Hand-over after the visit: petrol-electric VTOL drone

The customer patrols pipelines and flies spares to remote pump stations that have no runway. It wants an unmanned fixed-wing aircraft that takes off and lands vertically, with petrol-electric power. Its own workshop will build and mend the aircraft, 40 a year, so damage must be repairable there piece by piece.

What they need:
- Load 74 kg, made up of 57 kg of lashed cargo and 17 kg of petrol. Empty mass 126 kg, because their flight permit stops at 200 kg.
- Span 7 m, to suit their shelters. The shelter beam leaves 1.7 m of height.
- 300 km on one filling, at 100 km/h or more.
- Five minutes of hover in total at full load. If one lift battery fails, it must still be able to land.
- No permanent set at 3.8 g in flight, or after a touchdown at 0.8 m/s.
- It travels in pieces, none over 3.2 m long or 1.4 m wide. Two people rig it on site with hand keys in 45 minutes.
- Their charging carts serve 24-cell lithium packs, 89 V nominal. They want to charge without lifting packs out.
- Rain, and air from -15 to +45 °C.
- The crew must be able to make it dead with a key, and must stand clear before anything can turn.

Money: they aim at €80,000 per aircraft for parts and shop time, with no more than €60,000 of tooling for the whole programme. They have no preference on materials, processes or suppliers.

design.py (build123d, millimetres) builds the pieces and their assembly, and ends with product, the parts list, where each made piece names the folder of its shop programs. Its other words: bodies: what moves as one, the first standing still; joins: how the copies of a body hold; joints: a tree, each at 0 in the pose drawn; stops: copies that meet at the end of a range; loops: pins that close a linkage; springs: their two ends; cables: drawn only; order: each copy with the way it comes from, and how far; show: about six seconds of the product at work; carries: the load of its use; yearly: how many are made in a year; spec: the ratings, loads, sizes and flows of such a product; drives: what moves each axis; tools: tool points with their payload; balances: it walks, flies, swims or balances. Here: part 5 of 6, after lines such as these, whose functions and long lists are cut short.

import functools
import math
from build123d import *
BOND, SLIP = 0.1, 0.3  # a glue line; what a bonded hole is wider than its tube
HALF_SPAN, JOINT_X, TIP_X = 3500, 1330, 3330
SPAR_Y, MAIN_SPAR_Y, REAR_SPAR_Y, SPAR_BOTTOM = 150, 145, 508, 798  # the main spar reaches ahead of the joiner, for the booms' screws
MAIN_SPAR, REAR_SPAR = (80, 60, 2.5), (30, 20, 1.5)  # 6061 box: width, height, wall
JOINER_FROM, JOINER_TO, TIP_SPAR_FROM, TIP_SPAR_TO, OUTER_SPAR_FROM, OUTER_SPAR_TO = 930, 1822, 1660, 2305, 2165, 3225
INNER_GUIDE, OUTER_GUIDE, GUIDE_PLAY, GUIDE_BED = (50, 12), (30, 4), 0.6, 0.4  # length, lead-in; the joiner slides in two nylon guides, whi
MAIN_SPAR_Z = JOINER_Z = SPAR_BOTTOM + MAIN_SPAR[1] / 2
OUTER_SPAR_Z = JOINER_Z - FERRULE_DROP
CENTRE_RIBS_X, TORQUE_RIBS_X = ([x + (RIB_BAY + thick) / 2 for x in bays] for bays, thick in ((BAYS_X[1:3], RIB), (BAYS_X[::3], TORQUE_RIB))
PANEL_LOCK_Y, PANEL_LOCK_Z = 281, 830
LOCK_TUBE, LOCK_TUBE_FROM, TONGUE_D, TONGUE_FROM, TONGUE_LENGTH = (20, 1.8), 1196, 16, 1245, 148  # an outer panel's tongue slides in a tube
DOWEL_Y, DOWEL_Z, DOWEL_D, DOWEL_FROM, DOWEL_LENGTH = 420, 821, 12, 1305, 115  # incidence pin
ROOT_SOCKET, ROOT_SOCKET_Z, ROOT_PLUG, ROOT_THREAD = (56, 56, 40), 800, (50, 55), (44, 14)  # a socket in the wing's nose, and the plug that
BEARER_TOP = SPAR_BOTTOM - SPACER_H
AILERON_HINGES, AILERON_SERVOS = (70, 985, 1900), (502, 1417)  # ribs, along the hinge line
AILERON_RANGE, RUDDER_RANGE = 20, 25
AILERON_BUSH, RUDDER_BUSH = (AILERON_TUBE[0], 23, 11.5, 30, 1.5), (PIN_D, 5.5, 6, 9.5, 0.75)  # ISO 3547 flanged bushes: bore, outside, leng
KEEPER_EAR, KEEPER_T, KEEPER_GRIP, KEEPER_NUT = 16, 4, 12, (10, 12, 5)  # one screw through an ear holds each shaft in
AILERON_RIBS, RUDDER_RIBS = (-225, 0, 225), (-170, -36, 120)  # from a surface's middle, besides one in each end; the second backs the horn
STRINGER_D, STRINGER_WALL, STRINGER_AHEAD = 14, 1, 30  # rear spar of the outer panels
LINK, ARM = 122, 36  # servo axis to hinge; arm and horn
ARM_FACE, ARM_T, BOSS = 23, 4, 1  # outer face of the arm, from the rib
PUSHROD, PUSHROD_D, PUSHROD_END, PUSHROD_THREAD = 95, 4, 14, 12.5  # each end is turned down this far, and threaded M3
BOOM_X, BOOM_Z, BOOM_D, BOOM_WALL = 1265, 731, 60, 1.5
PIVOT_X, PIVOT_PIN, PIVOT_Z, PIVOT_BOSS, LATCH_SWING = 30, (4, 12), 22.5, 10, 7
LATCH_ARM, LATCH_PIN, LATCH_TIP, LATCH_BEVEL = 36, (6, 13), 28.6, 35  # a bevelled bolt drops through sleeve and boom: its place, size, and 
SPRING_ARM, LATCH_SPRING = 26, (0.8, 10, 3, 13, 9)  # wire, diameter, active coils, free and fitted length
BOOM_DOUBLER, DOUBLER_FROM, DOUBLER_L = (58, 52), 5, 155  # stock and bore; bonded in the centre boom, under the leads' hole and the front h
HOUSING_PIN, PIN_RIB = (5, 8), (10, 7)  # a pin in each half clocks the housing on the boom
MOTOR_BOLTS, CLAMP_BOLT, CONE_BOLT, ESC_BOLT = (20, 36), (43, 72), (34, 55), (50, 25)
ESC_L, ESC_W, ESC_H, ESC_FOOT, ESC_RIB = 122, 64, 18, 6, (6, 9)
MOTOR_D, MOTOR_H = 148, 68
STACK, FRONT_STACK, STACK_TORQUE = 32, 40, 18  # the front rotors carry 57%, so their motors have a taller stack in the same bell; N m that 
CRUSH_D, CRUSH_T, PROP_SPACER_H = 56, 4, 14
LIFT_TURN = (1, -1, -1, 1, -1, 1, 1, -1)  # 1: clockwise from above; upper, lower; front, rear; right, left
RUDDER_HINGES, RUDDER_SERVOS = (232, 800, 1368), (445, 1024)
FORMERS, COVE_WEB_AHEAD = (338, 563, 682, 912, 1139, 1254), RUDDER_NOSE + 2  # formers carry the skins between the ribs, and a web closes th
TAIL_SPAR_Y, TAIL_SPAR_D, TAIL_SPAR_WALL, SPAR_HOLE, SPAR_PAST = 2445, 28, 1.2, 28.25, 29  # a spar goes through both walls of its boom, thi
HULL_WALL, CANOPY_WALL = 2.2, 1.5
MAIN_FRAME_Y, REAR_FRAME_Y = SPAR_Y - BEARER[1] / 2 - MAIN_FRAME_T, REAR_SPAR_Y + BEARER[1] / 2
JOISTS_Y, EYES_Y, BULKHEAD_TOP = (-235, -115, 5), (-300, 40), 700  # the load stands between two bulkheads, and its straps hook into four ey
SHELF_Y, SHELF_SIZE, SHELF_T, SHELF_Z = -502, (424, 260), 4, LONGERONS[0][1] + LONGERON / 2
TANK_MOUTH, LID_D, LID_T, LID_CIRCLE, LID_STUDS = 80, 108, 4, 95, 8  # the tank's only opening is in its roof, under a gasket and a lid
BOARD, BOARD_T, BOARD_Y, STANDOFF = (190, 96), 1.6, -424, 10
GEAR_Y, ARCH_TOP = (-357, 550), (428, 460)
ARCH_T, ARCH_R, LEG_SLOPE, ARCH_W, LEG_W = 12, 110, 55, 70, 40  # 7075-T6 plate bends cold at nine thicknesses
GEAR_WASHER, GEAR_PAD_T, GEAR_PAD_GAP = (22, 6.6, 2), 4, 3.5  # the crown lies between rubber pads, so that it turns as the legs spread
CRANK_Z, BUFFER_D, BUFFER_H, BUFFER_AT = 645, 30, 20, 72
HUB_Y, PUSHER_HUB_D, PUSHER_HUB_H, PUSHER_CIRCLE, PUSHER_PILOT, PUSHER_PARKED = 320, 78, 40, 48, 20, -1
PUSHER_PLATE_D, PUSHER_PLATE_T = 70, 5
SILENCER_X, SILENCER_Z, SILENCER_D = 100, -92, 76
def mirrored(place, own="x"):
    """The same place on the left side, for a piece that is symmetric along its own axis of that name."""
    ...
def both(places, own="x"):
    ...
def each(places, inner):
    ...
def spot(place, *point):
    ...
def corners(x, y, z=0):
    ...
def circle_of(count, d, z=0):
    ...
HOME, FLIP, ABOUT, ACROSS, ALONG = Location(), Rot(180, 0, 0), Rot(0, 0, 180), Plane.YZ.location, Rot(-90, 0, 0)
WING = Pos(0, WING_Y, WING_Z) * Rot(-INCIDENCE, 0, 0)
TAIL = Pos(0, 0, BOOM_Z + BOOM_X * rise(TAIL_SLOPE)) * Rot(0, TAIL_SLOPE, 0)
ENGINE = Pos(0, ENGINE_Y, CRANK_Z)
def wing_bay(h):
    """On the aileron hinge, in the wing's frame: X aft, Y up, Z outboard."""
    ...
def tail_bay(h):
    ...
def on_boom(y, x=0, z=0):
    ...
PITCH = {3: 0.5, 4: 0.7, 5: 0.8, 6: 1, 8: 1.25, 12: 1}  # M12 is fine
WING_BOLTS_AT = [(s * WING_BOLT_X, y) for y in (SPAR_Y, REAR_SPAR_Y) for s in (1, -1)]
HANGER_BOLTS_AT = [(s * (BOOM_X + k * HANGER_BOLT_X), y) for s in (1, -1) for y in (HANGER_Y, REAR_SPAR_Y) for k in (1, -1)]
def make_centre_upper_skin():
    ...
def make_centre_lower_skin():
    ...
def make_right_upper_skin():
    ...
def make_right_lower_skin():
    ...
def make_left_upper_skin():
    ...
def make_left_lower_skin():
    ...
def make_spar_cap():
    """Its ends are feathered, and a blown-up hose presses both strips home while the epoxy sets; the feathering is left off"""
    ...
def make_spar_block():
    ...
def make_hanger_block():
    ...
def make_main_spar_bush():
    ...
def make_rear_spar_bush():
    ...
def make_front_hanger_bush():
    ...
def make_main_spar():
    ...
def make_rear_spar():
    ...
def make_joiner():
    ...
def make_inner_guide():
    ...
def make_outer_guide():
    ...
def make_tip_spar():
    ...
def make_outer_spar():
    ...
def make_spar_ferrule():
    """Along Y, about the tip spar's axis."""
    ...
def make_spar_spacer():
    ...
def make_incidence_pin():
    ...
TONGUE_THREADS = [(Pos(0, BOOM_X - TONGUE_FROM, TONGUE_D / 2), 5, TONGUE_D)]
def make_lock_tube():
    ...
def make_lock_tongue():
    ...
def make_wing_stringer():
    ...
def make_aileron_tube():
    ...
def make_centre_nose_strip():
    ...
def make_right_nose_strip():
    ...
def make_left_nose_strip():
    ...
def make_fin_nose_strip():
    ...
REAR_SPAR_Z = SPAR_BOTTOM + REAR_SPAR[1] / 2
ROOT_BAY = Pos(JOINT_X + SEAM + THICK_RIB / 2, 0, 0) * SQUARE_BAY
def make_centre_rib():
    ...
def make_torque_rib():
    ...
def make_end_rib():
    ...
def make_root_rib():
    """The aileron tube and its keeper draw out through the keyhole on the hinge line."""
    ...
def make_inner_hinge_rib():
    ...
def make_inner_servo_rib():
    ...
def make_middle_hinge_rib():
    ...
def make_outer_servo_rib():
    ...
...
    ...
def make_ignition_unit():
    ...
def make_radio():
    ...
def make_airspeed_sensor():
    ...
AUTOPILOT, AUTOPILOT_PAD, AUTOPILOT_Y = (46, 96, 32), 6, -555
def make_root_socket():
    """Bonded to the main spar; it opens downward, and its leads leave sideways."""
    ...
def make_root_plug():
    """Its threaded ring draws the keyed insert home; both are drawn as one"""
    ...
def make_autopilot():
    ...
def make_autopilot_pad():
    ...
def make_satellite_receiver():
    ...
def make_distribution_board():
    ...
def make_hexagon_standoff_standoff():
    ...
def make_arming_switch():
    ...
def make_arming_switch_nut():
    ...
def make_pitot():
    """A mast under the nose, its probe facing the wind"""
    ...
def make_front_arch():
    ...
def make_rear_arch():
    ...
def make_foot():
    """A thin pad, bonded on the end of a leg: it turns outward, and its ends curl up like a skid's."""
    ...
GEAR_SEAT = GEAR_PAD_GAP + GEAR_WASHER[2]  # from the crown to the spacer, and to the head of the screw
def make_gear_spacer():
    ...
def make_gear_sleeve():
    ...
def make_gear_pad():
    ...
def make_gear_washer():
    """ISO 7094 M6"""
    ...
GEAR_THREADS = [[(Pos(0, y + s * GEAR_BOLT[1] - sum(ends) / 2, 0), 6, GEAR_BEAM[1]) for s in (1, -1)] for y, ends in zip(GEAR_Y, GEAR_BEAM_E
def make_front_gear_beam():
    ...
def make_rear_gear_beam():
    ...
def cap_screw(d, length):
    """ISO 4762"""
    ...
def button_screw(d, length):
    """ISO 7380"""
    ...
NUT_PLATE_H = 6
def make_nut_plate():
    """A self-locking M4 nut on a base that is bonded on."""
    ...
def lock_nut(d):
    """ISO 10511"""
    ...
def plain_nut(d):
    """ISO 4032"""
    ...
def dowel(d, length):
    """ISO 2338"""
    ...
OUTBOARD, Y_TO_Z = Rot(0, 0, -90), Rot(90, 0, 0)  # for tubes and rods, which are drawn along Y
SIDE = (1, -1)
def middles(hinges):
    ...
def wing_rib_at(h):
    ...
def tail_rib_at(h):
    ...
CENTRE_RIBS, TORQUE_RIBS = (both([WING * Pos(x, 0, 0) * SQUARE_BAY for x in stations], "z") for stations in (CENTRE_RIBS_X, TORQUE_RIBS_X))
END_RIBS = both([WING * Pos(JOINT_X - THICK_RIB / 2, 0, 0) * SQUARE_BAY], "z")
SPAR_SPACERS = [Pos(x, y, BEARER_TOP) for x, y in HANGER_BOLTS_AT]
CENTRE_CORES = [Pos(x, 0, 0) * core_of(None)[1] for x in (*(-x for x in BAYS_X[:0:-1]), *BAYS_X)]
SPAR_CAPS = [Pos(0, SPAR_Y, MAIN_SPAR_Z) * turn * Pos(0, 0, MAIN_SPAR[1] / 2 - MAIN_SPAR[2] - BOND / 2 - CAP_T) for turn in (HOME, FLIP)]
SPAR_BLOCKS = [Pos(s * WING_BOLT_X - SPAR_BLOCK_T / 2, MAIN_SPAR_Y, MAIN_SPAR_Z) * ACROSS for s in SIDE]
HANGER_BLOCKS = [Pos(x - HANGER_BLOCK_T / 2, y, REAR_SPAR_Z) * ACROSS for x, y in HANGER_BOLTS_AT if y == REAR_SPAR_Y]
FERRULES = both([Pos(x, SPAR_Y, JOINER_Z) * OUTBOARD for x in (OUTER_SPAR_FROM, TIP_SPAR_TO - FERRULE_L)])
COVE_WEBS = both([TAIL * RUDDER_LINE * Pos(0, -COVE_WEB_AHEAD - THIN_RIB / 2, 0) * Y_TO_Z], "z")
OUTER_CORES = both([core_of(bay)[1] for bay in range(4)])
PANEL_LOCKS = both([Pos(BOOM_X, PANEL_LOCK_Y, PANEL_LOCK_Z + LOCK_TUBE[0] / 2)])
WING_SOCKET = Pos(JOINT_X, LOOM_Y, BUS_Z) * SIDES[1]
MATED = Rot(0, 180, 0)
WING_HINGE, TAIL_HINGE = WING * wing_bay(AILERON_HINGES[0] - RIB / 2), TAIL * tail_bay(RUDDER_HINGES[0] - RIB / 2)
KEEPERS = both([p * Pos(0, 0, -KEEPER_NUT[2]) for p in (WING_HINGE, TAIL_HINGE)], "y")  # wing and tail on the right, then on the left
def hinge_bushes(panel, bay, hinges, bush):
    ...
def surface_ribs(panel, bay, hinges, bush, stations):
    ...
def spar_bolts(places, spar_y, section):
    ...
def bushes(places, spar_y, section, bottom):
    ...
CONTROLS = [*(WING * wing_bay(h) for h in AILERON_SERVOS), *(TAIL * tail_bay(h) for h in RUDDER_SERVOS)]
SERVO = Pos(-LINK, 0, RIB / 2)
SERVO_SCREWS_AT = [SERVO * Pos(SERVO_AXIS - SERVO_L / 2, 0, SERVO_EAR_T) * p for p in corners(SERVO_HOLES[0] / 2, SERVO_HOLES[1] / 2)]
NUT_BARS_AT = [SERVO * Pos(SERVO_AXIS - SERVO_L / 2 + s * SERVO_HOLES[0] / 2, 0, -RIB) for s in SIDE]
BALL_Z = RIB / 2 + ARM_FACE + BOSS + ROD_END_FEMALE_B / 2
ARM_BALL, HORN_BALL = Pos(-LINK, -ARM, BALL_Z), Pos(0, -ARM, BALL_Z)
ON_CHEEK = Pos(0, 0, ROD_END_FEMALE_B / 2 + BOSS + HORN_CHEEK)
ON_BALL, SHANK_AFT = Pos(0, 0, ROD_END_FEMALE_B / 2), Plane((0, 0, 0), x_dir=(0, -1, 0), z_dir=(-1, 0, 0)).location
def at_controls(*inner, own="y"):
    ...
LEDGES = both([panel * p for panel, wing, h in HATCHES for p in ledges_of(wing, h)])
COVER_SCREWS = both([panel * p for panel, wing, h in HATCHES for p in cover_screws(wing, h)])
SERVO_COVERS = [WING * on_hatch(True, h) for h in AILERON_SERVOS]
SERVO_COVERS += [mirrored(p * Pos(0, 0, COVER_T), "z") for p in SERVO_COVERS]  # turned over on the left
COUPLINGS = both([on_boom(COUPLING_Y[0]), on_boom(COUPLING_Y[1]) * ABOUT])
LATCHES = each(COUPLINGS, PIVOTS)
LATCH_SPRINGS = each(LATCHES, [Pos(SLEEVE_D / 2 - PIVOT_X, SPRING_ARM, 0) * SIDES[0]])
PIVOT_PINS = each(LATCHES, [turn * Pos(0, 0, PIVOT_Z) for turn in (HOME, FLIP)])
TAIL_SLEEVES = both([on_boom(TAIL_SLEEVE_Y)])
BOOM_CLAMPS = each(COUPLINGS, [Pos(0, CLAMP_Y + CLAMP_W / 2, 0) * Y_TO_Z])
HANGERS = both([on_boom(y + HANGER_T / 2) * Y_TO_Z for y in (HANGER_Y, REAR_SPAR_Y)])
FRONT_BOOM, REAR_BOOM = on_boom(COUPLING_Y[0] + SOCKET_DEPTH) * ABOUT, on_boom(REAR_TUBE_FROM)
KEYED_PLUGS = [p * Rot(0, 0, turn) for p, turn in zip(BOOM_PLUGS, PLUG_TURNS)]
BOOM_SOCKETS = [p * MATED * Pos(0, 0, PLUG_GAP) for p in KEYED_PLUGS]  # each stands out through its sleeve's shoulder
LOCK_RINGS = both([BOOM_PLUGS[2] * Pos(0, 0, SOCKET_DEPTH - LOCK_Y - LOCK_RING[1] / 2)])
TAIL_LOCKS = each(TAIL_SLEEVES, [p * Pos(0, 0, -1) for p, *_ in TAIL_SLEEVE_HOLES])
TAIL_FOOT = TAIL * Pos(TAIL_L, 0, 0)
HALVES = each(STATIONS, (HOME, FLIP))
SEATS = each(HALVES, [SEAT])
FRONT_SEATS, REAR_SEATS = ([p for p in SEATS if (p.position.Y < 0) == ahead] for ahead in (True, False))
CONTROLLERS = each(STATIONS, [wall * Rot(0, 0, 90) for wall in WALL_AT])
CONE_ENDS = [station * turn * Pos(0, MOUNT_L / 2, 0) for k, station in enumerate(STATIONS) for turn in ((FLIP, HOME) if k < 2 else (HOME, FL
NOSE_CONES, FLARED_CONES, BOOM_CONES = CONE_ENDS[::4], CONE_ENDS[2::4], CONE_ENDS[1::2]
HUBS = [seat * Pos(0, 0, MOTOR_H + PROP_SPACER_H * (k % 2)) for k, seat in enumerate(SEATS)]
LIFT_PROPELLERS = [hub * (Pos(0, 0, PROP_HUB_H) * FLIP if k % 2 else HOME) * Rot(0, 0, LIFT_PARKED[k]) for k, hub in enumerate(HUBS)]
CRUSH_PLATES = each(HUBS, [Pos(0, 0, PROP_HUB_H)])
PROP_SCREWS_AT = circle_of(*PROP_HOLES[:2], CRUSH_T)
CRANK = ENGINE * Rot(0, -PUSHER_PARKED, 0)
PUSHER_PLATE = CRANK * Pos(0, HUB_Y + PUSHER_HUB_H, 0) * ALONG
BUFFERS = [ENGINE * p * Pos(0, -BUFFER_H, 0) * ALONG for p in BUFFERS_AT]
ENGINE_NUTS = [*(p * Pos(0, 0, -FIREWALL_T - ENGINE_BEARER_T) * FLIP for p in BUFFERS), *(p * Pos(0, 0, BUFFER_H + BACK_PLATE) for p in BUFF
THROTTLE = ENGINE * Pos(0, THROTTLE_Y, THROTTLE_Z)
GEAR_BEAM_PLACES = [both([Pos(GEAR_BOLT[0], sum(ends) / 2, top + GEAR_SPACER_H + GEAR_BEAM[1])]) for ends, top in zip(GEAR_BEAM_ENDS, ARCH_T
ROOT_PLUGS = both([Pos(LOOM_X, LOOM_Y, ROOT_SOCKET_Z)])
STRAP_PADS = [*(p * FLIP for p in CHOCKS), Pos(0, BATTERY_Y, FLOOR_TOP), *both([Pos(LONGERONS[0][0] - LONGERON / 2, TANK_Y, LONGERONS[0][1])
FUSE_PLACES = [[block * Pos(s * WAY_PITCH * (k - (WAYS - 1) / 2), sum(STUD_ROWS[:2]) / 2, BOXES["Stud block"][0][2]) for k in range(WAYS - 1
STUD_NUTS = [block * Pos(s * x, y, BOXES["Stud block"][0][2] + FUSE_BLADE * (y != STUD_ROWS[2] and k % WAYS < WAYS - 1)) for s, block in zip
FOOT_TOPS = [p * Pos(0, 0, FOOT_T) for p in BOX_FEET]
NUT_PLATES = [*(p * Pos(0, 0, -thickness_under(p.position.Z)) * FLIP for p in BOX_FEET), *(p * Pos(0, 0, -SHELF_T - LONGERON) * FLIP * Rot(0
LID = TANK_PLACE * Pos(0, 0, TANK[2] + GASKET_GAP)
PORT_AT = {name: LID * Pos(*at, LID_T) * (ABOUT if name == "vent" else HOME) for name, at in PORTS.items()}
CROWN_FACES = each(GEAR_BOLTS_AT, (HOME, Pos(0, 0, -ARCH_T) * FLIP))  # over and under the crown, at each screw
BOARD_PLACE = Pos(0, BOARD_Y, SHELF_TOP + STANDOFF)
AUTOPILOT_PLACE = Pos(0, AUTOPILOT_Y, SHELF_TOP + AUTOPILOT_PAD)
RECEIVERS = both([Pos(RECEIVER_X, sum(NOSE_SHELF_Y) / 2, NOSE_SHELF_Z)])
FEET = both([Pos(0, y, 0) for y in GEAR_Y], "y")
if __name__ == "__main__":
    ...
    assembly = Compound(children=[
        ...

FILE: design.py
        *[LID * p * Pos(0, 0, LID_T) * lock_nut(4) for p in STUDS_AT],  # Tank nut
        *[PORT_AT[name] * make_tank_fitting() for name in ("return", "fill")],  # Tank fitting
        PORT_AT["feed"] * make_fuel_valve(),  # Fuel valve-1
        PORT_AT["vent"] * make_vent_valve(),  # Vent valve-1
        PORT_AT["level"] * make_level_probe(),  # Level probe-1
        FILLER_AT * make_filler_valve(),  # Filler valve-1
        FILLER_AT * Pos(0, 0, -BOND - HULL_WALL - SLIP) * FLIP * make_filler_nut(),  # Filler nut-1
        BREATHER_AT * make_tank_breather(),  # Tank breather-1
        *[p * make_tank_strap() for p in TANK_STRAP_PLACES],  # Tank strap
        *[p * make_strap_pad() for p in STRAP_PADS],  # Strap pad
        *[p * make_main_fuse() for p in box_places("Main fuse")],  # Main fuse
        *[p * make_stud_block() for p in box_places("Stud block")],  # Stud block
        *[p * make_branch_fuse() for ways in FUSE_PLACES for p in ways[1:]],  # Branch fuse
        *[ways[0] * make_tie_fuse() for ways in FUSE_PLACES],  # Tie fuse
        *[p * plain_nut(8) for p in STUD_NUTS],  # Stud nut

        *[p * make_power_unit() for p in box_places("Power unit")],  # Power unit
        *[p * make_backup_battery() for p in box_places("Backup battery")],  # Backup battery
        *[p * make_fuel_pump() for p in box_places("Fuel pump")],  # Fuel pump
        *[p * make_ignition_unit() for p in box_places("Ignition unit")],  # Ignition unit
        *[p * make_radio() for p in box_places("Radio")],  # Radio
        *[p * make_airspeed_sensor() for p in box_places("Airspeed sensor")],  # Airspeed sensor
        *[p * cap_screw(4, 16) for p in FOOT_TOPS],  # Floor screw
        *[p * make_nut_plate() for p in NUT_PLATES],  # Nut plate
        *[p * make_root_socket() for p in ROOT_PLUGS],  # Root socket
        *[p * make_root_plug() for p in ROOT_PLUGS],  # Root plug
        BOARD_PLACE * make_distribution_board(),  # Distribution board-1
        *[p * make_hexagon_standoff_standoff() for p in BOARD_FEET],  # Standoff
        *[p * Pos(0, 0, STANDOFF + BOARD_T) * cap_screw(3, 6) for p in BOARD_FEET],  # Board screw
        *[p * Pos(0, 0, -SHELF_T) * FLIP * cap_screw(3, 8) for p in BOARD_FEET],  # Standoff screw
        AUTOPILOT_PLACE * Pos(0, 0, -AUTOPILOT_PAD) * make_autopilot_pad(),  # Autopilot pad-1
        AUTOPILOT_PLACE * make_autopilot(),  # Autopilot-1
        *[p * make_satellite_receiver() for p in RECEIVERS],  # Satellite receiver
        SWITCH_AT * make_arming_switch(),  # Arming switch-1
        SWITCH_AT * Pos(0, 0, -SWITCH_GRIP) * FLIP * make_arming_switch_nut(),  # Arming switch nut-1
        PITOT_AT * make_pitot(),  # Pitot-1
        # ---- landing gear
        *[p * make_front_gear_beam() for p in GEAR_BEAM_PLACES[0]],  # Front gear beam
        *[p * make_rear_gear_beam() for p in GEAR_BEAM_PLACES[1]],  # Rear gear beam
        *[p * Pos(0, 0, GEAR_SEAT) * make_gear_spacer() for p in GEAR_BOLTS_AT],  # Gear spacer
        *[p * Pos(0, 0, -ARCH_T - GEAR_PAD_GAP) * Y_TO_Z * make_gear_sleeve() for p in GEAR_BOLTS_AT],  # Gear sleeve
        *[p * make_gear_pad() for p in CROWN_FACES],  # Gear pad
        *[p * Pos(0, 0, GEAR_PAD_GAP) * make_gear_washer() for p in CROWN_FACES],  # Gear washer
        Pos(0, GEAR_Y[0], 0) * make_front_arch(),  # Front arch-1
        Pos(0, GEAR_Y[1], 0) * make_rear_arch(),  # Rear arch-1
        *[p * Pos(0, 0, GEAR_SEAT) * cap_screw(6, 55) for p in CROWN_FACES[1::2]],  # Gear screw
        *[p * make_foot() for p in FEET],  # Foot
        # ---- engine
        ENGINE * make_engine(),  # Engine-1
        CRANK * make_crankshaft(),  # Crankshaft-1
        *[ENGINE * Pos(s * SILENCER_X, 0, SILENCER_Z) * make_silencer() for s in SIDE],  # Silencer
        THROTTLE * make_throttle_body(),  # Carburettor-1
        THROTTLE * make_throttle_plate(),  # Throttle plate-1
        *[ENGINE * p * Pos(0, 0, -THROTTLE_FLANGE) * FLIP * cap_screw(5, 16) for p in THROTTLE_BOLTS_AT],  # Carburettor screw
        *[p * make_buffer_plate() for p in each(BUFFERS, (HOME, Pos(0, 0, BUFFER_H) * FLIP))],  # Buffer plate
        *[p * make_buffer_rubber() for p in BUFFERS],  # Buffer rubber
        *[p * lock_nut(8) for p in ENGINE_NUTS],  # Engine nut
        PUSHER_PLATE * FLIP * make_pusher_propeller(),  # Pusher propeller-1
        PUSHER_PLATE * make_pusher_plate(),  # Pusher plate-1
        *[PUSHER_PLATE * p * cap_screw(6, 55) for p in circle_of(*PUSHER_HOLES[:2], PUSHER_PLATE_T)],  # Pusher screw
        # ---- centre wing
        WING * make_centre_upper_skin(),  # Centre upper skin-1
        WING * make_centre_lower_skin(),  # Centre lower skin-1
        WING * make_centre_nose_strip(),  # Centre nose strip-1
        Pos(-JOINT_X, MAIN_SPAR_Y, MAIN_SPAR_Z) * make_main_spar(),  # Main spar-1
        *[p * make_spar_cap() for p in SPAR_CAPS],  # Spar cap
        *[p * make_spar_block() for p in SPAR_BLOCKS],  # Spar block
        *[p * make_inner_guide() for p in both([Pos(JOINER_FROM + INNER_GUIDE[0] / 2 - INNER_GUIDE[1] / 2, SPAR_Y, JOINER_Z)])],  # Inner guide
        *[p * make_outer_guide() for p in both([Pos(JOINT_X - OUTER_GUIDE[0] / 2, SPAR_Y, JOINER_Z)])],  # Outer guide
        Pos(-JOINT_X, REAR_SPAR_Y, REAR_SPAR_Z) * make_rear_spar(),  # Rear spar-1
        *[p * make_centre_rib() for p in CENTRE_RIBS],  # Centre rib
        *[p * make_torque_rib() for p in TORQUE_RIBS],  # Torque rib
        *[p * make_end_rib() for p in END_RIBS],  # End rib
        *[p * make_centre_core() for p in CENTRE_CORES],  # Centre core
        *[p * make_lock_tube() for p in both([Pos(LOCK_TUBE_FROM, PANEL_LOCK_Y, PANEL_LOCK_Z) * OUTBOARD])],  # Lock tube
        *[p * cap_screw(5, 16) for p in PANEL_LOCKS],  # Panel lock screw
        *[p * make_spar_spacer() for p in SPAR_SPACERS],  # Spar spacer
        *[p * make_main_spar_bush() for p in bushes(WING_BOLTS_AT, MAIN_SPAR_Y, MAIN_SPAR, BEARER_TOP)],  # Main spar bush
        *[p * make_rear_spar_bush() for p in bushes(WING_BOLTS_AT, REAR_SPAR_Y, REAR_SPAR, BEARER_TOP)],  # Rear spar bush
        *[p * make_hanger_block() for p in HANGER_BLOCKS],  # Hanger block
        *[p * make_front_hanger_bush() for p in bushes(HANGER_BOLTS_AT, MAIN_SPAR_Y, MAIN_SPAR, SPAR_BOTTOM)],  # Front hanger bush
        *[p * make_wing_socket() for p in both([WING_SOCKET])],  # Wing socket
        *[p * cap_screw(8, 90) for p in spar_bolts(WING_BOLTS_AT, MAIN_SPAR_Y, MAIN_SPAR)],  # Front wing screw
        *[p * cap_screw(8, 45) for p in spar_bolts(WING_BOLTS_AT, REAR_SPAR_Y, REAR_SPAR)],  # Rear wing screw
        # ---- outer wing panels
        WING * make_right_upper_skin(),  # Right upper skin-1
        WING * make_right_lower_skin(),  # Right lower skin-1
        WING * make_left_upper_skin(),  # Left upper skin-1
        WING * make_left_lower_skin(),  # Left lower skin-1
        WING * make_right_nose_strip(),  # Right nose strip-1
        WING * make_left_nose_strip(),  # Left nose strip-1
        WING * make_right_tip_nose(),  # Right tip nose-1
        WING * make_right_tip_tail(),  # Right tip tail-1
        WING * make_left_tip_nose(),  # Left tip nose-1
        WING * make_left_tip_tail(),  # Left tip tail-1
        *[p * make_joiner() for p in both([Pos(JOINER_FROM, SPAR_Y, JOINER_Z) * OUTBOARD])],  # Joiner
        *[p * make_tip_spar() for p in both([Pos(TIP_SPAR_FROM, SPAR_Y, JOINER_Z) * OUTBOARD])],  # Tip spar
        *[p * make_outer_spar() for p in both([Pos(OUTER_SPAR_FROM, SPAR_Y, OUTER_SPAR_Z) * OUTBOARD])],  # Outer spar
        *[p * make_spar_ferrule() for p in FERRULES],  # Spar ferrule
        *[p * make_root_rib() for p in both([WING * ROOT_BAY], "z")],  # Root rib
        *[p * make_inner_hinge_rib() for p in wing_rib_at(AILERON_HINGES[0])],  # Inner hinge rib
        *[p * make_inner_servo_rib() for p in wing_rib_at(AILERON_SERVOS[0])],  # Inner servo rib
        *[p * make_middle_hinge_rib() for p in wing_rib_at(AILERON_HINGES[1])],  # Middle hinge rib
        *[p * make_outer_servo_rib() for p in wing_rib_at(AILERON_SERVOS[1])],  # Outer servo rib
        *[p * make_outer_hinge_rib() for p in wing_rib_at(AILERON_HINGES[2])],  # Outer hinge rib
        OUTER_CORES[0] * make_right_first_core(),  # Right first core-1
        OUTER_CORES[1] * make_right_second_core(),  # Right second core-1
        OUTER_CORES[2] * make_right_third_core(),  # Right third core-1
        OUTER_CORES[3] * make_right_fourth_core(),  # Right fourth core-1
        OUTER_CORES[4] * make_left_first_core(),  # Left first core-1
        OUTER_CORES[5] * make_left_second_core(),  # Left second core-1
        OUTER_CORES[6] * make_left_third_core(),  # Left third core-1
        OUTER_CORES[7] * make_left_fourth_core(),  # Left fourth core-1
        *[p * make_lock_tongue() for p in both([Pos(TONGUE_FROM, PANEL_LOCK_Y, PANEL_LOCK_Z) * OUTBOARD])],  # Lock tongue
        *[p * make_incidence_pin() for p in both([Pos(DOWEL_FROM, DOWEL_Y, DOWEL_Z) * OUTBOARD])],  # Incidence pin
        *[p * make_wing_plug() for p in both([WING_SOCKET * MATED * Pos(0, 0, PLUG_GAP)])],  # Wing plug
        *[p * make_wing_stringer() for p in both([WING_HINGE * Pos(-STRINGER_AHEAD, 0, 0) * Y_TO_Z])],  # Wing stringer
        *[p * Y_TO_Z * make_aileron_tube() for p in KEEPERS[::2]],  # Aileron tube
        *[p * make_aileron_keeper() for p in KEEPERS[::2]],  # Aileron keeper
        *[p * make_aileron_bush() for p in hinge_bushes(WING, wing_bay, AILERON_HINGES, AILERON_BUSH)],  # Aileron bush
        *[p * make_aileron() for p in both([WING * wing_bay(h) for h in middles(AILERON_HINGES)], "z")],  # Aileron
        *[p * make_aileron_rib() for p in surface_ribs(WING, wing_bay, AILERON_HINGES, AILERON_BUSH, AILERON_RIBS)],  # Aileron rib
        *[p * make_aileron_horn() for p in both(each(CONTROLS[:2], [Pos(0, 0, BALL_Z)]), "z")],  # Aileron horn
        # ---- tail
        HOME * make_apex(),  # Apex-1
        HOME * make_apex_strip(),  # Apex strip-1
        HOME * make_apex_joiner(),  # Apex joiner-1
        *[p * button_screw(5, 8) for p in APEX_SCREWS],  # Apex screw
        TAIL * make_right_outer_fin_skin(),  # Right outer fin skin-1
        TAIL * make_right_inner_fin_skin(),  # Right inner fin skin-1
        mirrored(TAIL) * make_left_outer_fin_skin(),  # Left outer fin skin-1
        mirrored(TAIL) * make_left_inner_fin_skin(),  # Left inner fin skin-1
        *[p * make_fin_nose_strip() for p in both([TAIL], "z")],  # Fin nose strip
        *[p * make_tail_spar() for p in both([TAIL * Pos(TAIL_SPAR_FROM, TAIL_SPAR_Y, 0) * OUTBOARD])],  # Tail spar
        *[p * make_top_fin_rib() for p in tail_rib_at(RUDDER_HINGES[0])],  # Top fin rib
        *[p * make_upper_servo_rib() for p in tail_rib_at(RUDDER_SERVOS[0])],  # Upper servo rib
        *[p * make_middle_fin_rib() for p in tail_rib_at(RUDDER_HINGES[1])],  # Middle fin rib
        *[p * make_lower_servo_rib() for p in tail_rib_at(RUDDER_SERVOS[1])],  # Lower servo rib
        *[p * make_bottom_fin_rib() for p in tail_rib_at(RUDDER_HINGES[2])],  # Bottom fin rib
        *[p * make_first_fin_former() for p in tail_rib_at(FORMERS[0])],  # First fin former
        *[p * make_second_fin_former() for p in tail_rib_at(FORMERS[1])],  # Second fin former
        *[p * make_third_fin_former() for p in tail_rib_at(FORMERS[2])],  # Third fin former
        *[p * make_fourth_fin_former() for p in tail_rib_at(FORMERS[3])],  # Fourth fin former
        *[p * make_fifth_fin_former() for p in tail_rib_at(FORMERS[4])],  # Fifth fin former
        *[p * make_sixth_fin_former() for p in tail_rib_at(FORMERS[5])],  # Sixth fin former
        *[p * make_upper_cove_web() for p in COVE_WEBS],  # Upper cove web
        *[p * make_lower_cove_web() for p in COVE_WEBS],  # Lower cove web
        *[p * Pos(0, 0, -KEEPER_GRIP) * Y_TO_Z * make_ruddervator_pin() for p in KEEPERS[1::2]],  # Ruddervator pin
        *[p * make_ruddervator_keeper() for p in KEEPERS[1::2]],  # Ruddervator keeper
        *[p * make_ruddervator_bush() for p in hinge_bushes(TAIL, tail_bay, RUDDER_HINGES, RUDDER_BUSH)],  # Ruddervator bush
        *[p * make_ruddervator() for p in both([TAIL * tail_bay(h) for h in middles(RUDDER_HINGES)], "z")],  # Ruddervator
        *[p * make_ruddervator_rib() for p in surface_ribs(TAIL, tail_bay, RUDDER_HINGES, RUDDER_BUSH, RUDDER_RIBS)],  # Ruddervator rib
        *[p * make_tail_horn() for p in both(each(CONTROLS[2:], [Pos(0, 0, BALL_Z)]), "z")],  # Tail horn
        TAIL * make_right_upper_scoop(),  # Right upper scoop-1
        TAIL * make_right_lower_scoop(),  # Right lower scoop-1
        mirrored(TAIL) * make_left_upper_scoop(),  # Left upper scoop-1
        mirrored(TAIL) * make_left_lower_scoop(),  # Left lower scoop-1
        *[p * make_tail_root() for p in both([TAIL_FOOT], "z")],  # Tail root
        *[p * make_tail_cap() for p in both([TAIL_FOOT], "z")],  # Tail cap
        *[p * make_tail_boom() for p in both([TAIL_FOOT * Pos(0, TAIL_TUBE_FROM, 0)], "z")],  # Tail boom
        *[p * make_tail_sleeve() for p in TAIL_SLEEVES],  # Tail sleeve
        *[p * button_screw(5, 12) for p in TAIL_LOCKS],  # Tail lock screw
        # ---- servos and linkages
        *[p * Pos(KEEPER_EAR, 0, 0) * FLIP * make_keeper_nut() for p in KEEPERS],  # Keeper nut
        *[p * Pos(KEEPER_EAR, 0, -KEEPER_T) * FLIP * cap_screw(3, 8) for p in KEEPERS],  # Keeper screw
        *[p * make_servo_case() for p in at_controls(SERVO)],  # Servo case
        *[p * make_servo_output() for p in at_controls(SERVO, own="x")],  # Servo output
        *[p * cap_screw(3, 12) for p in at_controls(*SERVO_SCREWS_AT)],  # Servo screw
        *[p * make_nut_bar() for p in at_controls(*NUT_BARS_AT)],  # Nut bar
        *[p * make_hatch_ledge() for p in LEDGES],  # Hatch ledge
        *[p * make_servo_cover() for p in SERVO_COVERS],  # Servo cover
        *[p * button_screw(3, 5) for p in COVER_SCREWS],  # Cover screw
        *[p * SHANK_AFT * make_rod_end_female_body() for p in at_controls(ARM_BALL, HORN_BALL * ABOUT)],  # Rod end
        *[p * SHANK_AFT * make_rod_end_female_ball() for p in at_controls(ARM_BALL, HORN_BALL)],  # Rod end ball
        *[p * make_pushrod() for p in at_controls(Pos((PUSHROD - LINK) / 2, -ARM, BALL_Z) * SIDES[0])],  # Pushrod
        *[p * SHANK_AFT * Pos(0, 0, -ROD_END_FEMALE_H) * FLIP * plain_nut(3) for p in at_controls(ARM_BALL, HORN_BALL * ABOUT)],  # Jam nut
        *[p * cap_screw(3, 10) for p in at_controls(ARM_BALL * ON_BALL)],  # Arm screw
        *[p * cap_screw(3, 20) for p in at_controls(HORN_BALL * ON_CHEEK)],  # Horn screw
        *[p * lock_nut(3) for p in at_controls(HORN_BALL * FLIP * ON_CHEEK)],  # Horn nut
        # ---- booms
        *[p * make_centre_boom() for p in both([on_boom(CENTRE_TUBE_FROM)])],  # Centre boom
        *[p * make_boom_doubler() for p in both([on_boom(DOUBLER_FROM)])],  # Boom doubler
        *[p * make_boom_hanger() for p in HANGERS],  # Boom hanger
        *[p * cap_screw(6, 80) for p in spar_bolts(HANGER_BOLTS_AT, MAIN_SPAR_Y, MAIN_SPAR)],  # Front hanger screw
        *[p * cap_screw(6, 45) for p in spar_bolts(HANGER_BOLTS_AT, REAR_SPAR_Y, REAR_SPAR)],  # Rear hanger screw
        *[p * make_front_saddle() for p in both([on_boom(0)])],  # Front saddle
        *[p * make_rear_saddle() for p in both([on_boom(0)])],  # Rear saddle
        *[p * make_coupling_sleeve() for p in COUPLINGS],  # Coupling sleeve
        *[p * make_boom_clamp() for p in BOOM_CLAMPS],  # Boom clamp
        *[p * CLAMP_SEAT * cap_screw(5, 20) for p in BOOM_CLAMPS],  # Boom clamp screw
        *[p * make_upper_coupling_fairing() for p in COUPLINGS],  # Upper coupling fairing
        *[p * make_lower_coupling_fairing() for p in COUPLINGS],  # Lower coupling fairing
        *[p * make_latch_lever() for p in LATCHES],  # Latch lever
        *[p * Pos(LATCH_TIP - PIVOT_X, -LATCH_ARM, 0) * OUTBOARD * make_latch_bolt() for p in LATCHES],  # Latch bolt
        *[p * make_latch_spring() for p in LATCH_SPRINGS],  # Latch spring
        *[p * dowel(*PIVOT_PIN) for p in PIVOT_PINS],  # Latch pivot
        *[p * make_front_boom() for p in both([FRONT_BOOM])],  # Front boom
        *[p * make_rear_boom() for p in both([REAR_BOOM])],  # Rear boom
        *[p * make_lock_ring() for p in LOCK_RINGS],  # Lock ring
        *[p * make_boom_plug() for p in both(KEYED_PLUGS)],  # Boom plug
        *[p * make_boom_socket() for p in both(BOOM_SOCKETS)],  # Boom socket
        # ---- lift stations
        *[p * make_motor_mount() for p in HALVES],  # Motor mount
        *[p * Pos(0, 0, BOOM_D / 2 + PIN_RIB[1] - HOUSING_PIN[1] - 1) * dowel(*HOUSING_PIN) for p in HALVES],  # Housing pin
        *[p * cap_screw(5, 16) for p in each(HALVES, CLAMP_SCREWS_AT)],  # Clamp screw
        *[p * make_nose_cone() for p in NOSE_CONES],  # Nose cone
        *[p * make_boom_cone() for p in BOOM_CONES],  # Boom cone
        *[p * make_flared_cone() for p in FLARED_CONES],  # Flared cone
        *[p * cap_screw(4, 12) for p in each(CONE_ENDS, CONE_SCREWS_AT)],  # Cone screw
        *[p * make_lift_controller() for p in CONTROLLERS],  # Lift controller
        *[p * cap_screw(4, 12) for p in each(CONTROLLERS, corners(*ESC_BOLT, ESC_FOOT))],  # Controller screw
        *[p * make_front_lift_stator() for p in FRONT_SEATS],  # Front lift stator
        *[p * make_front_lift_rotor() for p in FRONT_SEATS],  # Front lift rotor
        *[p * make_lift_stator() for p in REAR_SEATS],  # Lift stator
        *[p * make_lift_rotor() for p in REAR_SEATS],  # Lift rotor

        *[p * cap_screw(6, 12) for p in each(HALVES, MOTOR_SCREWS_AT)],  # Motor screw
        *[p * make_clockwise_propeller() for p, turn in zip(LIFT_PROPELLERS, LIFT_TURN) if turn > 0],  # Clockwise propeller
        *[p * make_anticlockwise_propeller() for p, turn in zip(LIFT_PROPELLERS, LIFT_TURN) if turn < 0],  # Anticlockwise propeller
        *[p * Pos(0, 0, -PROP_SPACER_H) * make_propeller_spacer() for p in HUBS[1::2]],  # Propeller spacer
        *[p * make_crush_plate() for p in CRUSH_PLATES],  # Crush plate
        *[p * cap_screw(5, 35) for p in each(CRUSH_PLATES[::2], PROP_SCREWS_AT)],  # Upper propeller screw
        *[p * cap_screw(5, 50) for p in each(CRUSH_PLATES[1::2], PROP_SCREWS_AT)],  # Lower propeller screw
    ])


# ================================================================ product
def copies(name, count, block=0):
    """The names of a run of copies: the block-th run of count."""
    return [f"{name}-{block * count + k + 1}" for k in range(count)]


def one(name, block=0):
    return f"{name}-{block + 1}"


def made(material, finish, *names):
    return {name: {"folder": name.lower().replace(" ", "_"), "material": material, "finish": finish} for name in names}


def unit(bought, material, finish, grams, **more):
    return {"bought": bought, "material": material, "finish": finish, "grams": grams, **more}


def xyz(v):
    return [round(c, 4) for c in v]


def axis_of(place):
    return xyz(Plane(place).z_dir)


def threads(holes, male=False, pitch=None):
    return [{"male": male, "d": d, "pitch": pitch or PITCH[d], "from": xyz(p.position), "to": xyz(spot(p, 0, 0, -depth))} for p, d, depth in holes]


WHITE, BLACK, ALLOY, STRONG_ALLOY = "white paint", "black paint", "aluminium 6061-T6", "aluminium 7075-T6"
HANDS = ("Right", "Left")
# from the root outward: three stand on the joiner, one on the tip spar and two on the outer spar
WING_RIBS = ("Root rib", "Inner hinge rib", "Inner servo rib", "Middle hinge rib", "Outer servo rib", "Outer hinge rib")
WING_CORES = [[f"{hand} {bay} core" for bay in ("first", "second", "third", "fourth")] for hand in HANDS]
FIN_RIBS = ("Top fin rib", "Upper servo rib", "Middle fin rib", "Lower servo rib", "Bottom fin rib")
FIN_FORMERS = [f"{which} fin former" for which in ("First", "Second", "Third", "Fourth", "Fifth", "Sixth")]
COVE_WEB_NAMES = ("Upper cove web", "Lower cove web")
RING_FRAMES = ("Battery frame", "Gear frame", "Main frame", "Rear frame")
MOTOR, FRONT_MOTOR = (f"brushless outrunner lift motor 148 x 68, stator 130 x {stack}, 89 V, 9 kW peak, 35 rpm/V" for stack in (STACK, FRONT_STACK))
STATOR_THREADS = threads([(p * FLIP, 6, MOTOR_BASE) for p in corners(*MOTOR_BOLTS)])
ROTOR_THREADS = threads([(p, 5, 12.5) for p in circle_of(*PROP_HOLES[:2], MOTOR_H)])
PETROL_ENGINE = "four-cylinder two-stroke petrol engine 350 cc, 20 kW, with starter-generator and silencers"
CARBURETTOR = "diaphragm carburettor 30 mm with throttle servo, 24 V, PWM"
SERVO_UNIT = "brushless servo actuator 66 x 30, 24 V, PWM, 10 N m, with 36 mm arm and keyed socket"
ROD_END, BUFFER = "female rod end M3, right-hand, bore 3, 2.4 kN", "rubber buffer mount 30 x 20 M8, two studs 20 mm"
FITTING_THREADS = threads([(HOME, *FITTING_THREAD)], True)
# Every screw without a self-locking nut is set with medium threadlocker, which is not listed
SCREWS = {
    "Canopy screw": "ISO7380 M5x10", "Deck screw": "ISO7380 M5x8", "Latch insert": "INSERT M5x7", "Bearer screw": "ISO4762 M6x20", "Bearer washer": "ISO7089 M6", "Floor screw": "ISO4762 M4x16", "Shelf screw": "ISO4762 M4x30",
    "Board screw": "ISO4762 M3x6", "Standoff screw": "ISO4762 M3x8", "Gear screw": "ISO4762 M6x55", "Carburettor screw": "ISO4762 M5x16", "Engine nut": "ISO10511 M8", "Pusher screw": "ISO4762 M6x55",
    "Front wing screw": "ISO4762 M8x90", "Rear wing screw": "ISO4762 M8x45", "Apex screw": "ISO7380 M5x8", "Tail lock screw": "ISO7380 M5x12", "Servo screw": "ISO4762 M3x12", "Cover screw": "ISO7380 M3x5",
    "Jam nut": "ISO4032 M3", "Housing pin": "ISO2338 5x8", "Arm screw": "ISO4762 M3x10", "Horn screw": "ISO4762 M3x20", "Horn nut": "ISO10511 M3", "Front hanger screw": "ISO4762 M6x80", "Rear hanger screw": "ISO4762 M6x45",
    "Latch pivot": "ISO2338 4x12", "Clamp screw": "ISO4762 M5x16", "Cone screw": "ISO4762 M4x12", "Controller screw": "ISO4762 M4x12",
    "Motor screw": "ISO4762 M6x12", "Upper propeller screw": "ISO4762 M5x35", "Lower propeller screw": "ISO4762 M5x50",
    "Panel lock screw": "ISO4762 M5x16", "Engine bearer screw": "ISO4762 M6x40", "Engine bearer nut": "ISO10511 M6", "Eye screw": "ISO4762 M6x35", "Stud nut": "ISO4032 M8",
    "Boom clamp screw": "ISO4762 M5x20", "Keeper screw": "ISO4762 M3x8", "Monitor screw": "ISO4762 M4x12", "Tank stud": "ISO4762 M4x20", "Tank nut": "ISO10511 M4"}

pieces = {
    **made("ABS", WHITE, "Right hull", "Left hull", "Front canopy", "Rear canopy"),
    **made(ALLOY, WHITE, "Centre upper skin", "Centre lower skin", "Aileron", "Ruddervator", "Servo cover",
           *(f"{hand} {skin} skin" for hand in HANDS for skin in ("upper", "lower", "outer fin", "inner fin"))),
    **made("PA12", WHITE, *(f"{hand} {name}" for hand in HANDS for name in ("tip nose", "tip tail", "latch cup", "upper scoop", "lower scoop")), "Apex", "Tail root", "Tail cap", "Front saddle", "Rear saddle"),
    **made("PA12", WHITE, "Upper coupling fairing", "Lower coupling fairing", "Latch lever", "Nose cone", "Boom cone", "Flared cone", "Apex strip"),
    **made("ABS", "white plastic", "Keel strip"),
    **made(ALLOY, "aluminium", "Centre nose strip", "Right nose strip", "Left nose strip", "Fin nose strip"),
    **made("PA12", "white plastic", "Right canopy tab", "Left canopy tab", "Inner guide", "Outer guide", "Right nose shelf", "Left nose shelf", "Spar ferrule", "Aileron keeper", "Ruddervator keeper"),
    **made("PA12", BLACK, "Aileron horn", "Tail horn", "Foot"),
    **made("plywood", "birch", "Nose frame", *RING_FRAMES, "Deck frame", "Cargo bulkhead", "Front bow", "Rear bow", "Canopy hook", "Front floor", "Rear floor", "Avionics shelf", "Battery chock",
           "Battery stop", "Tank chock", "Centre rib", "End rib", *WING_RIBS, *FIN_RIBS, *FIN_FORMERS, *COVE_WEB_NAMES, "Aileron rib", "Ruddervator rib"),
    **made(ALLOY, "aluminium", "Firewall", "Upper longeron", "Lower longeron", "Longeron bush", "Floor joist", "Wing bearer", "Deck rail", "Gear spacer", "Spar spacer", "Main spar bush", "Rear spar bush", "Front hanger bush", "Boom hanger",
           "Main spar", "Rear spar", "Spar block", "Hanger block", "Keeper nut", "Tank lid", "Tank ring",
           "Tail spar", "Apex joiner", "Wing stringer", "Aileron tube", "Incidence pin", "Lock tube", "Lock tongue", "Nut bar", "Hatch ledge", "Lock ring", "Pusher plate"),
    **made(STRONG_ALLOY, "aluminium", "Spar cap", "Joiner", "Tip spar", "Outer spar", "Torque rib", "Centre boom", "Boom doubler", "Tail boom", "Boom clamp", "Front gear beam", "Rear gear beam"),
    **made(STRONG_ALLOY, BLACK, "Front boom", "Rear boom", "Front arch", "Rear arch"),
    **made(ALLOY, WHITE, "Motor mount", "Coupling sleeve", "Tail sleeve", "Deck latch"),
    **made(ALLOY, "black anodised aluminium", "Crush plate", "Propeller spacer"),
    **made("aluminium 5052-H32", "aluminium", "Right engine bearer", "Left engine bearer"),
    **made("stainless steel 304", "stainless steel", "Ruddervator pin", "Gear sleeve", "Latch bolt", "Latch spring"),
    **made("rubber CR", "black rubber", "Gear pad"),
    **made("rubber FKM", "black rubber", "Tank gasket"),
    **made("HDPE", "white plastic", "Fuel tank"),
    **made("foam", "dark grey plastic", "Autopilot pad", "Strap pad"),
    **made("foam", "white plastic", "Centre core", *WING_CORES[0], *WING_CORES[1]),
    **made("FR4", "green", "Distribution board"),
    **made("stainless steel 303", "stainless steel", "Pushrod"),
    **{name: {"bought": size, "finish": "brass" if "INSERT" in size else "zinc steel"} for name, size in SCREWS.items()},
    "Lift stator": unit(MOTOR, "aluminium", BLACK, 1350, threads=STATOR_THREADS),
    "Lift rotor": unit(MOTOR, "steel", BLACK, 750, threads=ROTOR_THREADS),
    "Front lift stator": unit(FRONT_MOTOR, "aluminium", BLACK, 1580, threads=STATOR_THREADS),
    "Front lift rotor": unit(FRONT_MOTOR, "steel", BLACK, 820, threads=ROTOR_THREADS),
    "Lift controller": unit("brushless speed controller 130 V 150 A for 24 cells, opto-isolated PWM input, potted", "aluminium", BLACK, 380),
    "Clockwise propeller": unit("carbon propeller 56 x 20 inch, clockwise", "carbon fibre", "#2c2c2e paint", 420),
    "Anticlockwise propeller": unit("carbon propeller 56 x 20 inch, anticlockwise", "carbon fibre", "#2c2c2e paint", 420),
    "Engine": unit(PETROL_ENGINE, "aluminium", "aluminium", 8000, threads=threads([(p * FLIP, 5, 14) for p in THROTTLE_BOLTS_AT])),
    "Crankshaft": unit(PETROL_ENGINE, "steel", "aluminium", 1100, threads=threads([(Pos(0, HUB_Y, 0) * ALONG * p, 6, 14) for p in circle_of(*PUSHER_HOLES[:2])])),
    "Silencer": unit(PETROL_ENGINE, "aluminium", "aluminium", 450),
    "Carburettor": unit(CARBURETTOR, "aluminium", "aluminium", 280),
    "Throttle plate": unit(CARBURETTOR, "brass", "brass", 18),
    "Pusher propeller": unit("laminated beech pusher propeller 32 x 18 inch", "beech", "#d98a2e paint", 520),
    "Buffer plate": unit(BUFFER, "zinc steel", "zinc steel", 18.4, threads=threads([(HOME, 8, BUFFER_STUD)], True)),
    "Buffer rubber": unit(BUFFER, "rubber, 55 shore a", "black", 12.7, flexible=True),
    "Grommet": unit("push-in grommet for a 20 mm hole, bore 15, 2.5 mm panel", "silicone", "black rubber", 2, flexible=True),
    "Servo case": unit(SERVO_UNIT, "aluminium", BLACK, 215),
    "Servo output": unit(SERVO_UNIT, "aluminium", BLACK, 15, threads=threads([(Pos(0, -ARM, ARM_FACE + BOSS), 3, ARM_T + BOSS)])),
    "Rod end": unit(ROD_END, "zinc steel", "blackened steel", 4.5, threads=threads([(Pos(0, 0, -ROD_END_FEMALE_H) * FLIP, 3, ROD_END_FEMALE_TL)])),
    "Rod end ball": unit(ROD_END, "bearing steel", "chrome", 1.5),
    "Lift battery": unit("lithium battery pack 24S 89 V 22 Ah 25 C with protection board, thermistor, built-in 120 V 500 A contactor with precharge circuit and 24 V 4 W coil, touch-proof plugs and charging socket", "lithium cells", "#27408b plastic", 11500),
    "Backup battery": unit("lithium battery pack 6S 22 V 4 Ah with protection board, thermistor, 40 A fuse, shut-down input and charging socket", "lithium cells", "#27408b plastic", 560),
    "Main fuse": unit("bolt-down fuse 125 V 500 A in its covered holder", "plastic", "black plastic", 130),
    "Stud block": unit("two-pole stud distribution block 125 V 500 A, M8 studs, with terminal boots", "plastic", "red plastic", 300,
                       threads=threads([(Pos(*at, BOXES["Stud block"][0][2] + STUD_H), 8, STUD_H) for at in TERMINALS["Stud block"]], True)),
    "Branch fuse": unit("bolt-down fuse 125 V 125 A, for M8 studs", "plastic", "black plastic", 14),
    "Tie fuse": unit("bolt-down fuse 125 V 250 A, for M8 studs", "plastic", "black plastic", 16),
    "Power unit": unit("starter-generator controller with fused 24 V 800 W supply, start and shut-down inputs and backup charger", "aluminium", "aluminium", 720),
    "Fuel pump": unit("electric petrol pump with filter, 24 V 12 W", "aluminium", "aluminium", 190),
    "Ignition unit": unit("four-cylinder electronic ignition, 24 V 15 W", "aluminium", "aluminium", 300),
    "Radio": unit("telemetry radio with aerial, 24 V 5 W", "aluminium", BLACK, 90),
    "Airspeed sensor": unit("differential pressure airspeed sensor, 5 V, CAN", "plastic", "black plastic", 15),
    "Autopilot": unit("autopilot with three inertial units and barometers, two supply inputs 5 V 3 W, 22 outputs, six sockets on three CAN buses", "aluminium", "#d9661f paint", 110),
    "Satellite receiver": unit("satellite receiver with compass, 5 V, CAN", "plastic", "black plastic", 55),
    "Arming switch": unit("panel key switch 16 mm, off-engine-flight, five poles, 24 V 3 A", "stainless steel", "stainless steel", 40, threads=threads([(HOME, SWITCH_D, 12)], True, 1)),
    "Arming switch nut": unit("panel nut M16 x 1", "brass", "nickel", 4, threads=threads([(FLIP, SWITCH_D, 4)], False, 1)),
    "Pitot": unit("pitot-static probe on its mast", "aluminium", "aluminium", 25),
    "Tank fitting": unit("swivel elbow M12 x 1 with FKM bonded seal, check valve and 6 mm hose barb", "aluminium", "aluminium", 14, threads=FITTING_THREADS),
    "Fuel valve": unit("solenoid petrol shut-off valve M12 x 1, normally closed, 24 V 4 W, with FKM bonded seal, pick-up tube and 6 mm hose barb", "aluminium", "aluminium", 85, threads=FITTING_THREADS),
    "Vent valve": unit("roll-over float vent valve M12 x 1 with pressure and vacuum relief, FKM bonded seal and 6 mm hose barb", "aluminium", "aluminium", 18, threads=FITTING_THREADS),
    "Level probe": unit("capacitive fuel level sensor M12 x 1, 230 mm, 5 V, CAN, with FKM bonded seal", "aluminium", "aluminium", 45, threads=FITTING_THREADS),
    "Pack monitor": unit("Hall current sensor 500 A with fused 130 V voltage taps, isolated, 5 V, CAN", "plastic", "black plastic", 70, threads=threads(MONITOR_THREADS)),
    "Battery strap": unit("lashing strap 25 mm x 1 m with cam buckle, 2.5 kN", "polyester webbing", "black fabric", 50, flexible=True),
    "Tank strap": unit("lashing strap 25 mm x 1.2 m with cam buckle, 2.5 kN", "polyester webbing", "black fabric", 55, flexible=True),
    "Aileron bush": unit("flanged polymer plain bush 20 x 23 x 11.5", "PA6", "dark grey plastic", 2.2),
    "Ruddervator bush": unit("flanged polymer plain bush 4 x 5.5 x 6", "PA6", "dark grey plastic", 0.2),
    "Gear washer": unit("extra large washer ISO 7094 M6, 22 x 2", "zinc steel", "zinc steel", 5.4),
    "Filler valve": unit("dry-break fuel filler coupling, panel thread M16 x 1, 6 mm hose barb", "aluminium", "aluminium", 20, threads=threads([(HOME, SWITCH_D, 12)], True, 1)),
    "Filler nut": unit("panel nut M16 x 1", "brass", "nickel", 4, threads=threads([(FLIP, SWITCH_D, 4)], False, 1)),
    "Tank breather": unit("flush fuel vent outlet 6 mm", "aluminium", "aluminium", 3),
    "Nut plate": unit("bond-on self-locking nut plate M4", "stainless steel", "stainless steel", 3, threads=threads([(FLIP, 4, NUT_PLATE_H)])),
    "Longeron washer": unit("large washer ISO 7093 M6, 18 x 1.6", "zinc steel", "zinc steel", 2.8),
    "Lashing eye": unit("eye nut M6, 16 mm eye, working load 75 kg", "stainless steel", "stainless steel", 30, threads=threads([(FLIP, 6, EYE_BASE[1])])),
    "Root socket": unit("sealed keyed socket M44, 8 power contacts 150 A and 24 signal contacts 5 A, crimped", "plastic", "black plastic", 105, threads=threads([(FLIP, ROOT_THREAD[0], ROOT_THREAD[1] + 2)], False, 1.5)),
    "Root plug": unit("sealed keyed plug with threaded ring M44, 8 power contacts 150 A and 24 signal contacts 5 A, crimped", "plastic", "black plastic", 115, threads=threads([(FLIP, *ROOT_THREAD)], True, 1.5)),
    "Boom plug": unit("sealed keyed blind-mate plug, 4 power contacts 150 A and 12 signal contacts 5 A, floating and crimped", "plastic", "black plastic", 60),
    "Boom socket": unit("sealed keyed blind-mate socket, 4 power contacts 150 A and 12 signal contacts 5 A, floating and crimped", "plastic", "black plastic", 50),
    "Wing plug": unit("sealed keyed blind-mate plug, 8 contacts 5 A, floating and crimped", "plastic", "black plastic", 10),
    "Wing socket": unit("sealed keyed blind-mate socket, 8 contacts 5 A, floating and crimped", "plastic", "black plastic", 9),
    "Standoff": unit("hexagon standoff M3 x 10, female-female, 5.5 across flats, brass", "brass", "brass", 1.76, threads=threads([(FLIP, 3, STANDOFF / 2), (Pos(0, 0, STANDOFF), 3, STANDOFF / 2)]))}
for name, holes in (("Deck rail", RAIL_THREADS), ("Wing bearer", BEARER_THREADS + BEARER_SIDE_THREADS), ("Front gear beam", GEAR_THREADS[0]), ("Rear gear beam", GEAR_THREADS[1]), ("Boom hanger", HANGER_THREADS),
                    ("Motor mount", MOUNT_THROUGH_THREADS + MOUNT_BLIND_THREADS), ("Lock ring", LOCK_RING_THREADS), ("Lock tongue", TONGUE_THREADS), ("Apex joiner", APEX_THREADS), ("Nut bar", NUT_BAR_THREADS), ("Hatch ledge", LEDGE_THREADS),
                    ("Boom clamp", CLAMP_THREADS), ("Keeper nut", KEEPER_THREADS), ("Tank lid", LID_THREADS), ("Tank ring", RING_THREADS)):
    pieces[name]["threads"] = threads(holes)
pieces["Pushrod"]["threads"] = threads(PUSHROD_THREADS, True)

# ---------------------------------------------------------------- what moves
RPM = 6  # degrees a second
bodies, joints, loops, drives, springs, stops = {"airframe": []}, [], [], [], [], []


def hinge(name, on, moves, place, swing=None):
    joints.append({"name": name, "type": "hinge", "on": on, "moves": moves, "at": xyz(place.position), "axis": axis_of(place), **({"range": swing} if swing else {})})


def drive(joint, fixed, moving, rated, peak, speed):
    drives.append({"joint": joint, "by": [fixed, moving], "rated": rated, "peak": peak, "speed": speed, "brake": False})


ROTORS = [f"{hand.lower()} {end} {level} rotor" for hand in HANDS for end in ("front", "rear") for level in ("upper", "lower")]
PROPELLERS = [one("Clockwise propeller" if turn > 0 else "Anticlockwise propeller", LIFT_TURN[:k].count(turn)) for k, turn in enumerate(LIFT_TURN)]
PROPELLER_SCREWS = [copies("Lower propeller screw" if k % 2 else "Upper propeller screw", 4, k // 2) for k in range(len(ROTORS))]
MOTORS = [[one(f"{'Lift' if k & 2 else 'Front lift'} {part}", k // 4 * 2 + k % 2) for part in ("stator", "rotor")] for k in range(len(ROTORS))]
for k, rotor in enumerate(ROTORS):
    bodies[rotor] = [MOTORS[k][1], PROPELLERS[k], one("Crush plate", k), *PROPELLER_SCREWS[k], *([one("Propeller spacer", k // 2)] if k % 2 else [])]
    hinge(rotor, "airframe", rotor, SEATS[k] * (FLIP if k % 2 else HOME))
    drive(rotor, *MOTORS[k], STACK_TORQUE * (STACK if k & 2 else FRONT_STACK) / STACK, 30, 2800 * RPM)  # the controllers limit the peak

bodies["pusher"] = ["Crankshaft-1", "Pusher propeller-1", "Pusher plate-1", *copies("Pusher screw", 6)]
hinge("pusher", "airframe", "pusher", PUSHER_PLATE)
drive("pusher", "Engine-1", "Crankshaft-1", 28, 35, 6500 * RPM)
bodies["throttle"] = ["Throttle plate-1"]
hinge("throttle", "airframe", "throttle", THROTTLE * ALONG, [0, 80])
drive("throttle", "Carburettor-1", "Throttle plate-1", 0.4, 0.9, 270)

# A servo's arm and the horn are equally long, and the pushrod is as long as from servo to hinge: the surface follows 1:1
SURFACES = [f"{hand.lower()} {which}" for hand in HANDS for which in ("inner aileron", "outer aileron", "upper ruddervator", "lower ruddervator")]
SURFACE_COPIES = [(one("Ruddervator" if k & 2 else "Aileron", k // 4 * 2 + k % 2), one("Tail horn" if k & 2 else "Aileron horn", k // 4 * 2 + k % 2),
                   *copies("Ruddervator bush" if k & 2 else "Aileron bush", 2, k // 4 * 2 + k % 2)) for k in range(len(SURFACES))]
SURFACE_RIBS = [copies("Ruddervator rib" if k & 2 else "Aileron rib", len(RUDDER_RIBS if k & 2 else AILERON_RIBS) + 2, k // 4 * 2 + k % 2) for k in range(len(SURFACES))]
for k, surface in enumerate(SURFACES):
    swing = RUDDER_RANGE if k & 2 else AILERON_RANGE
    arm, rod, balls = f"{surface} servo", f"{surface} pushrod", copies("Rod end ball", 2, k)
    hinge_at, servo_at, arm_eye, horn_eye = (at_controls(p)[k] for p in (HOME, SERVO, ARM_BALL, HORN_BALL))
    bodies[surface] = [*SURFACE_COPIES[k], *SURFACE_RIBS[k], one("Horn screw", k), one("Horn nut", k), balls[1]]
    bodies[arm] = [one("Servo output", k), one("Arm screw", k), balls[0]]
    bodies[rod] = [one("Pushrod", k), *copies("Rod end", 2, k), *copies("Jam nut", 2, k)]
    hinge(arm, "airframe", arm, servo_at, [-swing, swing])
    hinge(surface, "airframe", surface, hinge_at, [-swing, swing])
    hinge(rod, arm, rod, arm_eye)
    loops.append({"between": [rod, surface], "at": xyz(horn_eye.position), "axis": axis_of(horn_eye)})
    drive(arm, one("Servo case", k), one("Servo output", k), 5, 10, 300)

for k, (pivot, seat) in enumerate(zip(LATCHES, LATCH_SPRINGS)):
    latch = f"boom latch {k + 1}"
    bodies[latch] = [one("Latch lever", k), one("Latch bolt", k)]
    hinge(latch, "airframe", latch, pivot, [0, LATCH_SWING])
    springs.append({"copy": one("Latch spring", k), "from": ["airframe", xyz(seat.position)], "to": [latch, xyz(spot(seat, 0, 0, LATCH_SPRING[4]))]})
    stops += [{"joint": latch, "at": at, "between": [one("Latch lever", k), one("Upper coupling fairing", k // 2)]} for at in (0, LATCH_SWING)]

# ---------------------------------------------------------------- joins
joins = []


def glue(first, *others):
    """Epoxy paste, which also fills the wider gaps and is left as a fillet; the glue lines are drawn even"""
    joins.extend([first, other, "glue"] for other in others)


HULLS, FRAMES = ("Right hull-1", "Left hull-1"), [one(name) for name in ("Nose frame", *RING_FRAMES, "Deck frame", "Firewall")]
UPPER_LONGERONS, LOWER_LONGERONS = copies("Upper longeron", 2), copies("Lower longeron", 2)
TIPS = [(one(f"{hand} tip nose"), one(f"{hand} tip tail")) for hand in HANDS]
glue(*HULLS)
for hull in HULLS:
    glue(hull, *FRAMES, "Keel strip-1")
glue("Keel strip-1", *FRAMES[:-1])
for name in RING_FRAMES:
    glue(one(name), *UPPER_LONGERONS, *LOWER_LONGERONS)
for s in (0, 1):
    glue(one("Front gear beam", s), "Battery frame-1", "Gear frame-1")
    glue(one("Rear gear beam", s), "Rear frame-1", "Deck frame-1")
glue("Main frame-1", "Wing bearer-1")
glue("Rear frame-1", "Wing bearer-2")
for joist in copies("Floor joist", len(JOISTS_Y)):
    glue(joist, *LOWER_LONGERONS, "Front floor-1")
glue("Front floor-1", *FRAMES[:4], *LOWER_LONGERONS, *copies("Battery chock", 2), *copies("Battery stop", 2))
glue("Cargo bulkhead-1", "Gear frame-1", "Front floor-1")
glue("Rear floor-1", *FRAMES[3:-1], *LOWER_LONGERONS, *copies("Tank chock", 4))
glue("Rear frame-1", *copies("Tank chock", 2))
glue("Main frame-1", *copies("Tank chock", 2, 1))
NUT_PLATES_ON = {}
for k, p in enumerate(BOX_FEET + SHELF_SCREWS_AT):
    x, y, z = p.position
    holder = UPPER_LONGERONS[x < 0] if k >= len(FOOT_TOPS) else "Avionics shelf-1" if z == SHELF_TOP else "Front floor-1" if y < MAIN_FRAME_Y else "Rear floor-1"
    NUT_PLATES_ON.setdefault(holder, []).append(one("Nut plate", k))
for holder, plates in NUT_PLATES_ON.items():
    glue(holder, *plates)
joins += [[band, held, "tie"] for band in copies("Battery strap", 2) for held in (*copies("Lift battery", 2), "Front floor-1")]
joins += [[band, held, "tie"] for band in copies("Tank strap", 2) for held in ("Fuel tank-1", "Rear floor-1")]
*CHOCK_PADS, MIDDLE_PAD = copies("Strap pad", len(STRAP_PADS))[-5:-2]
LONGERON_PADS = copies("Strap pad", len(STRAP_PADS))[-2:]
glue("Front floor-1", MIDDLE_PAD)
glue("Avionics shelf-1", "Autopilot pad-1")
glue("Autopilot pad-1", "Autopilot-1")  # this and the satellite receivers stand on adhesive tape, and peel off
glue("Left hull-1", "Pitot-1", "Arming switch-1", "Filler valve-1", "Tank breather-1")  # bedded on sealant; switch and filler are held by their nuts
glue("Front canopy-1", "Front bow-1", "Rear bow-1", "Canopy hook-1")
joins += [["Firewall-1", grommet, "snap"] for grommet in copies("Grommet", len(FIREWALL_PORTS))]
glue("Apex joiner-1", "Apex-1", "Apex strip-1")
glue("Apex-1", "Apex strip-1")
glue("Front arch-1", "Foot-1", "Foot-3")
glue("Rear arch-1", "Foot-2", "Foot-4")
CENTRE_RIB_COPIES = [[*copies("Centre rib", len(CENTRE_RIBS_X), s), *copies("Torque rib", len(TORQUE_RIBS_X), s), one("End rib", s)] for s in (0, 1)]
CENTRE_SKINS, CENTRE_CORE_COPIES = ("Centre upper skin-1", "Centre lower skin-1"), copies("Centre core", len(CENTRE_CORES))
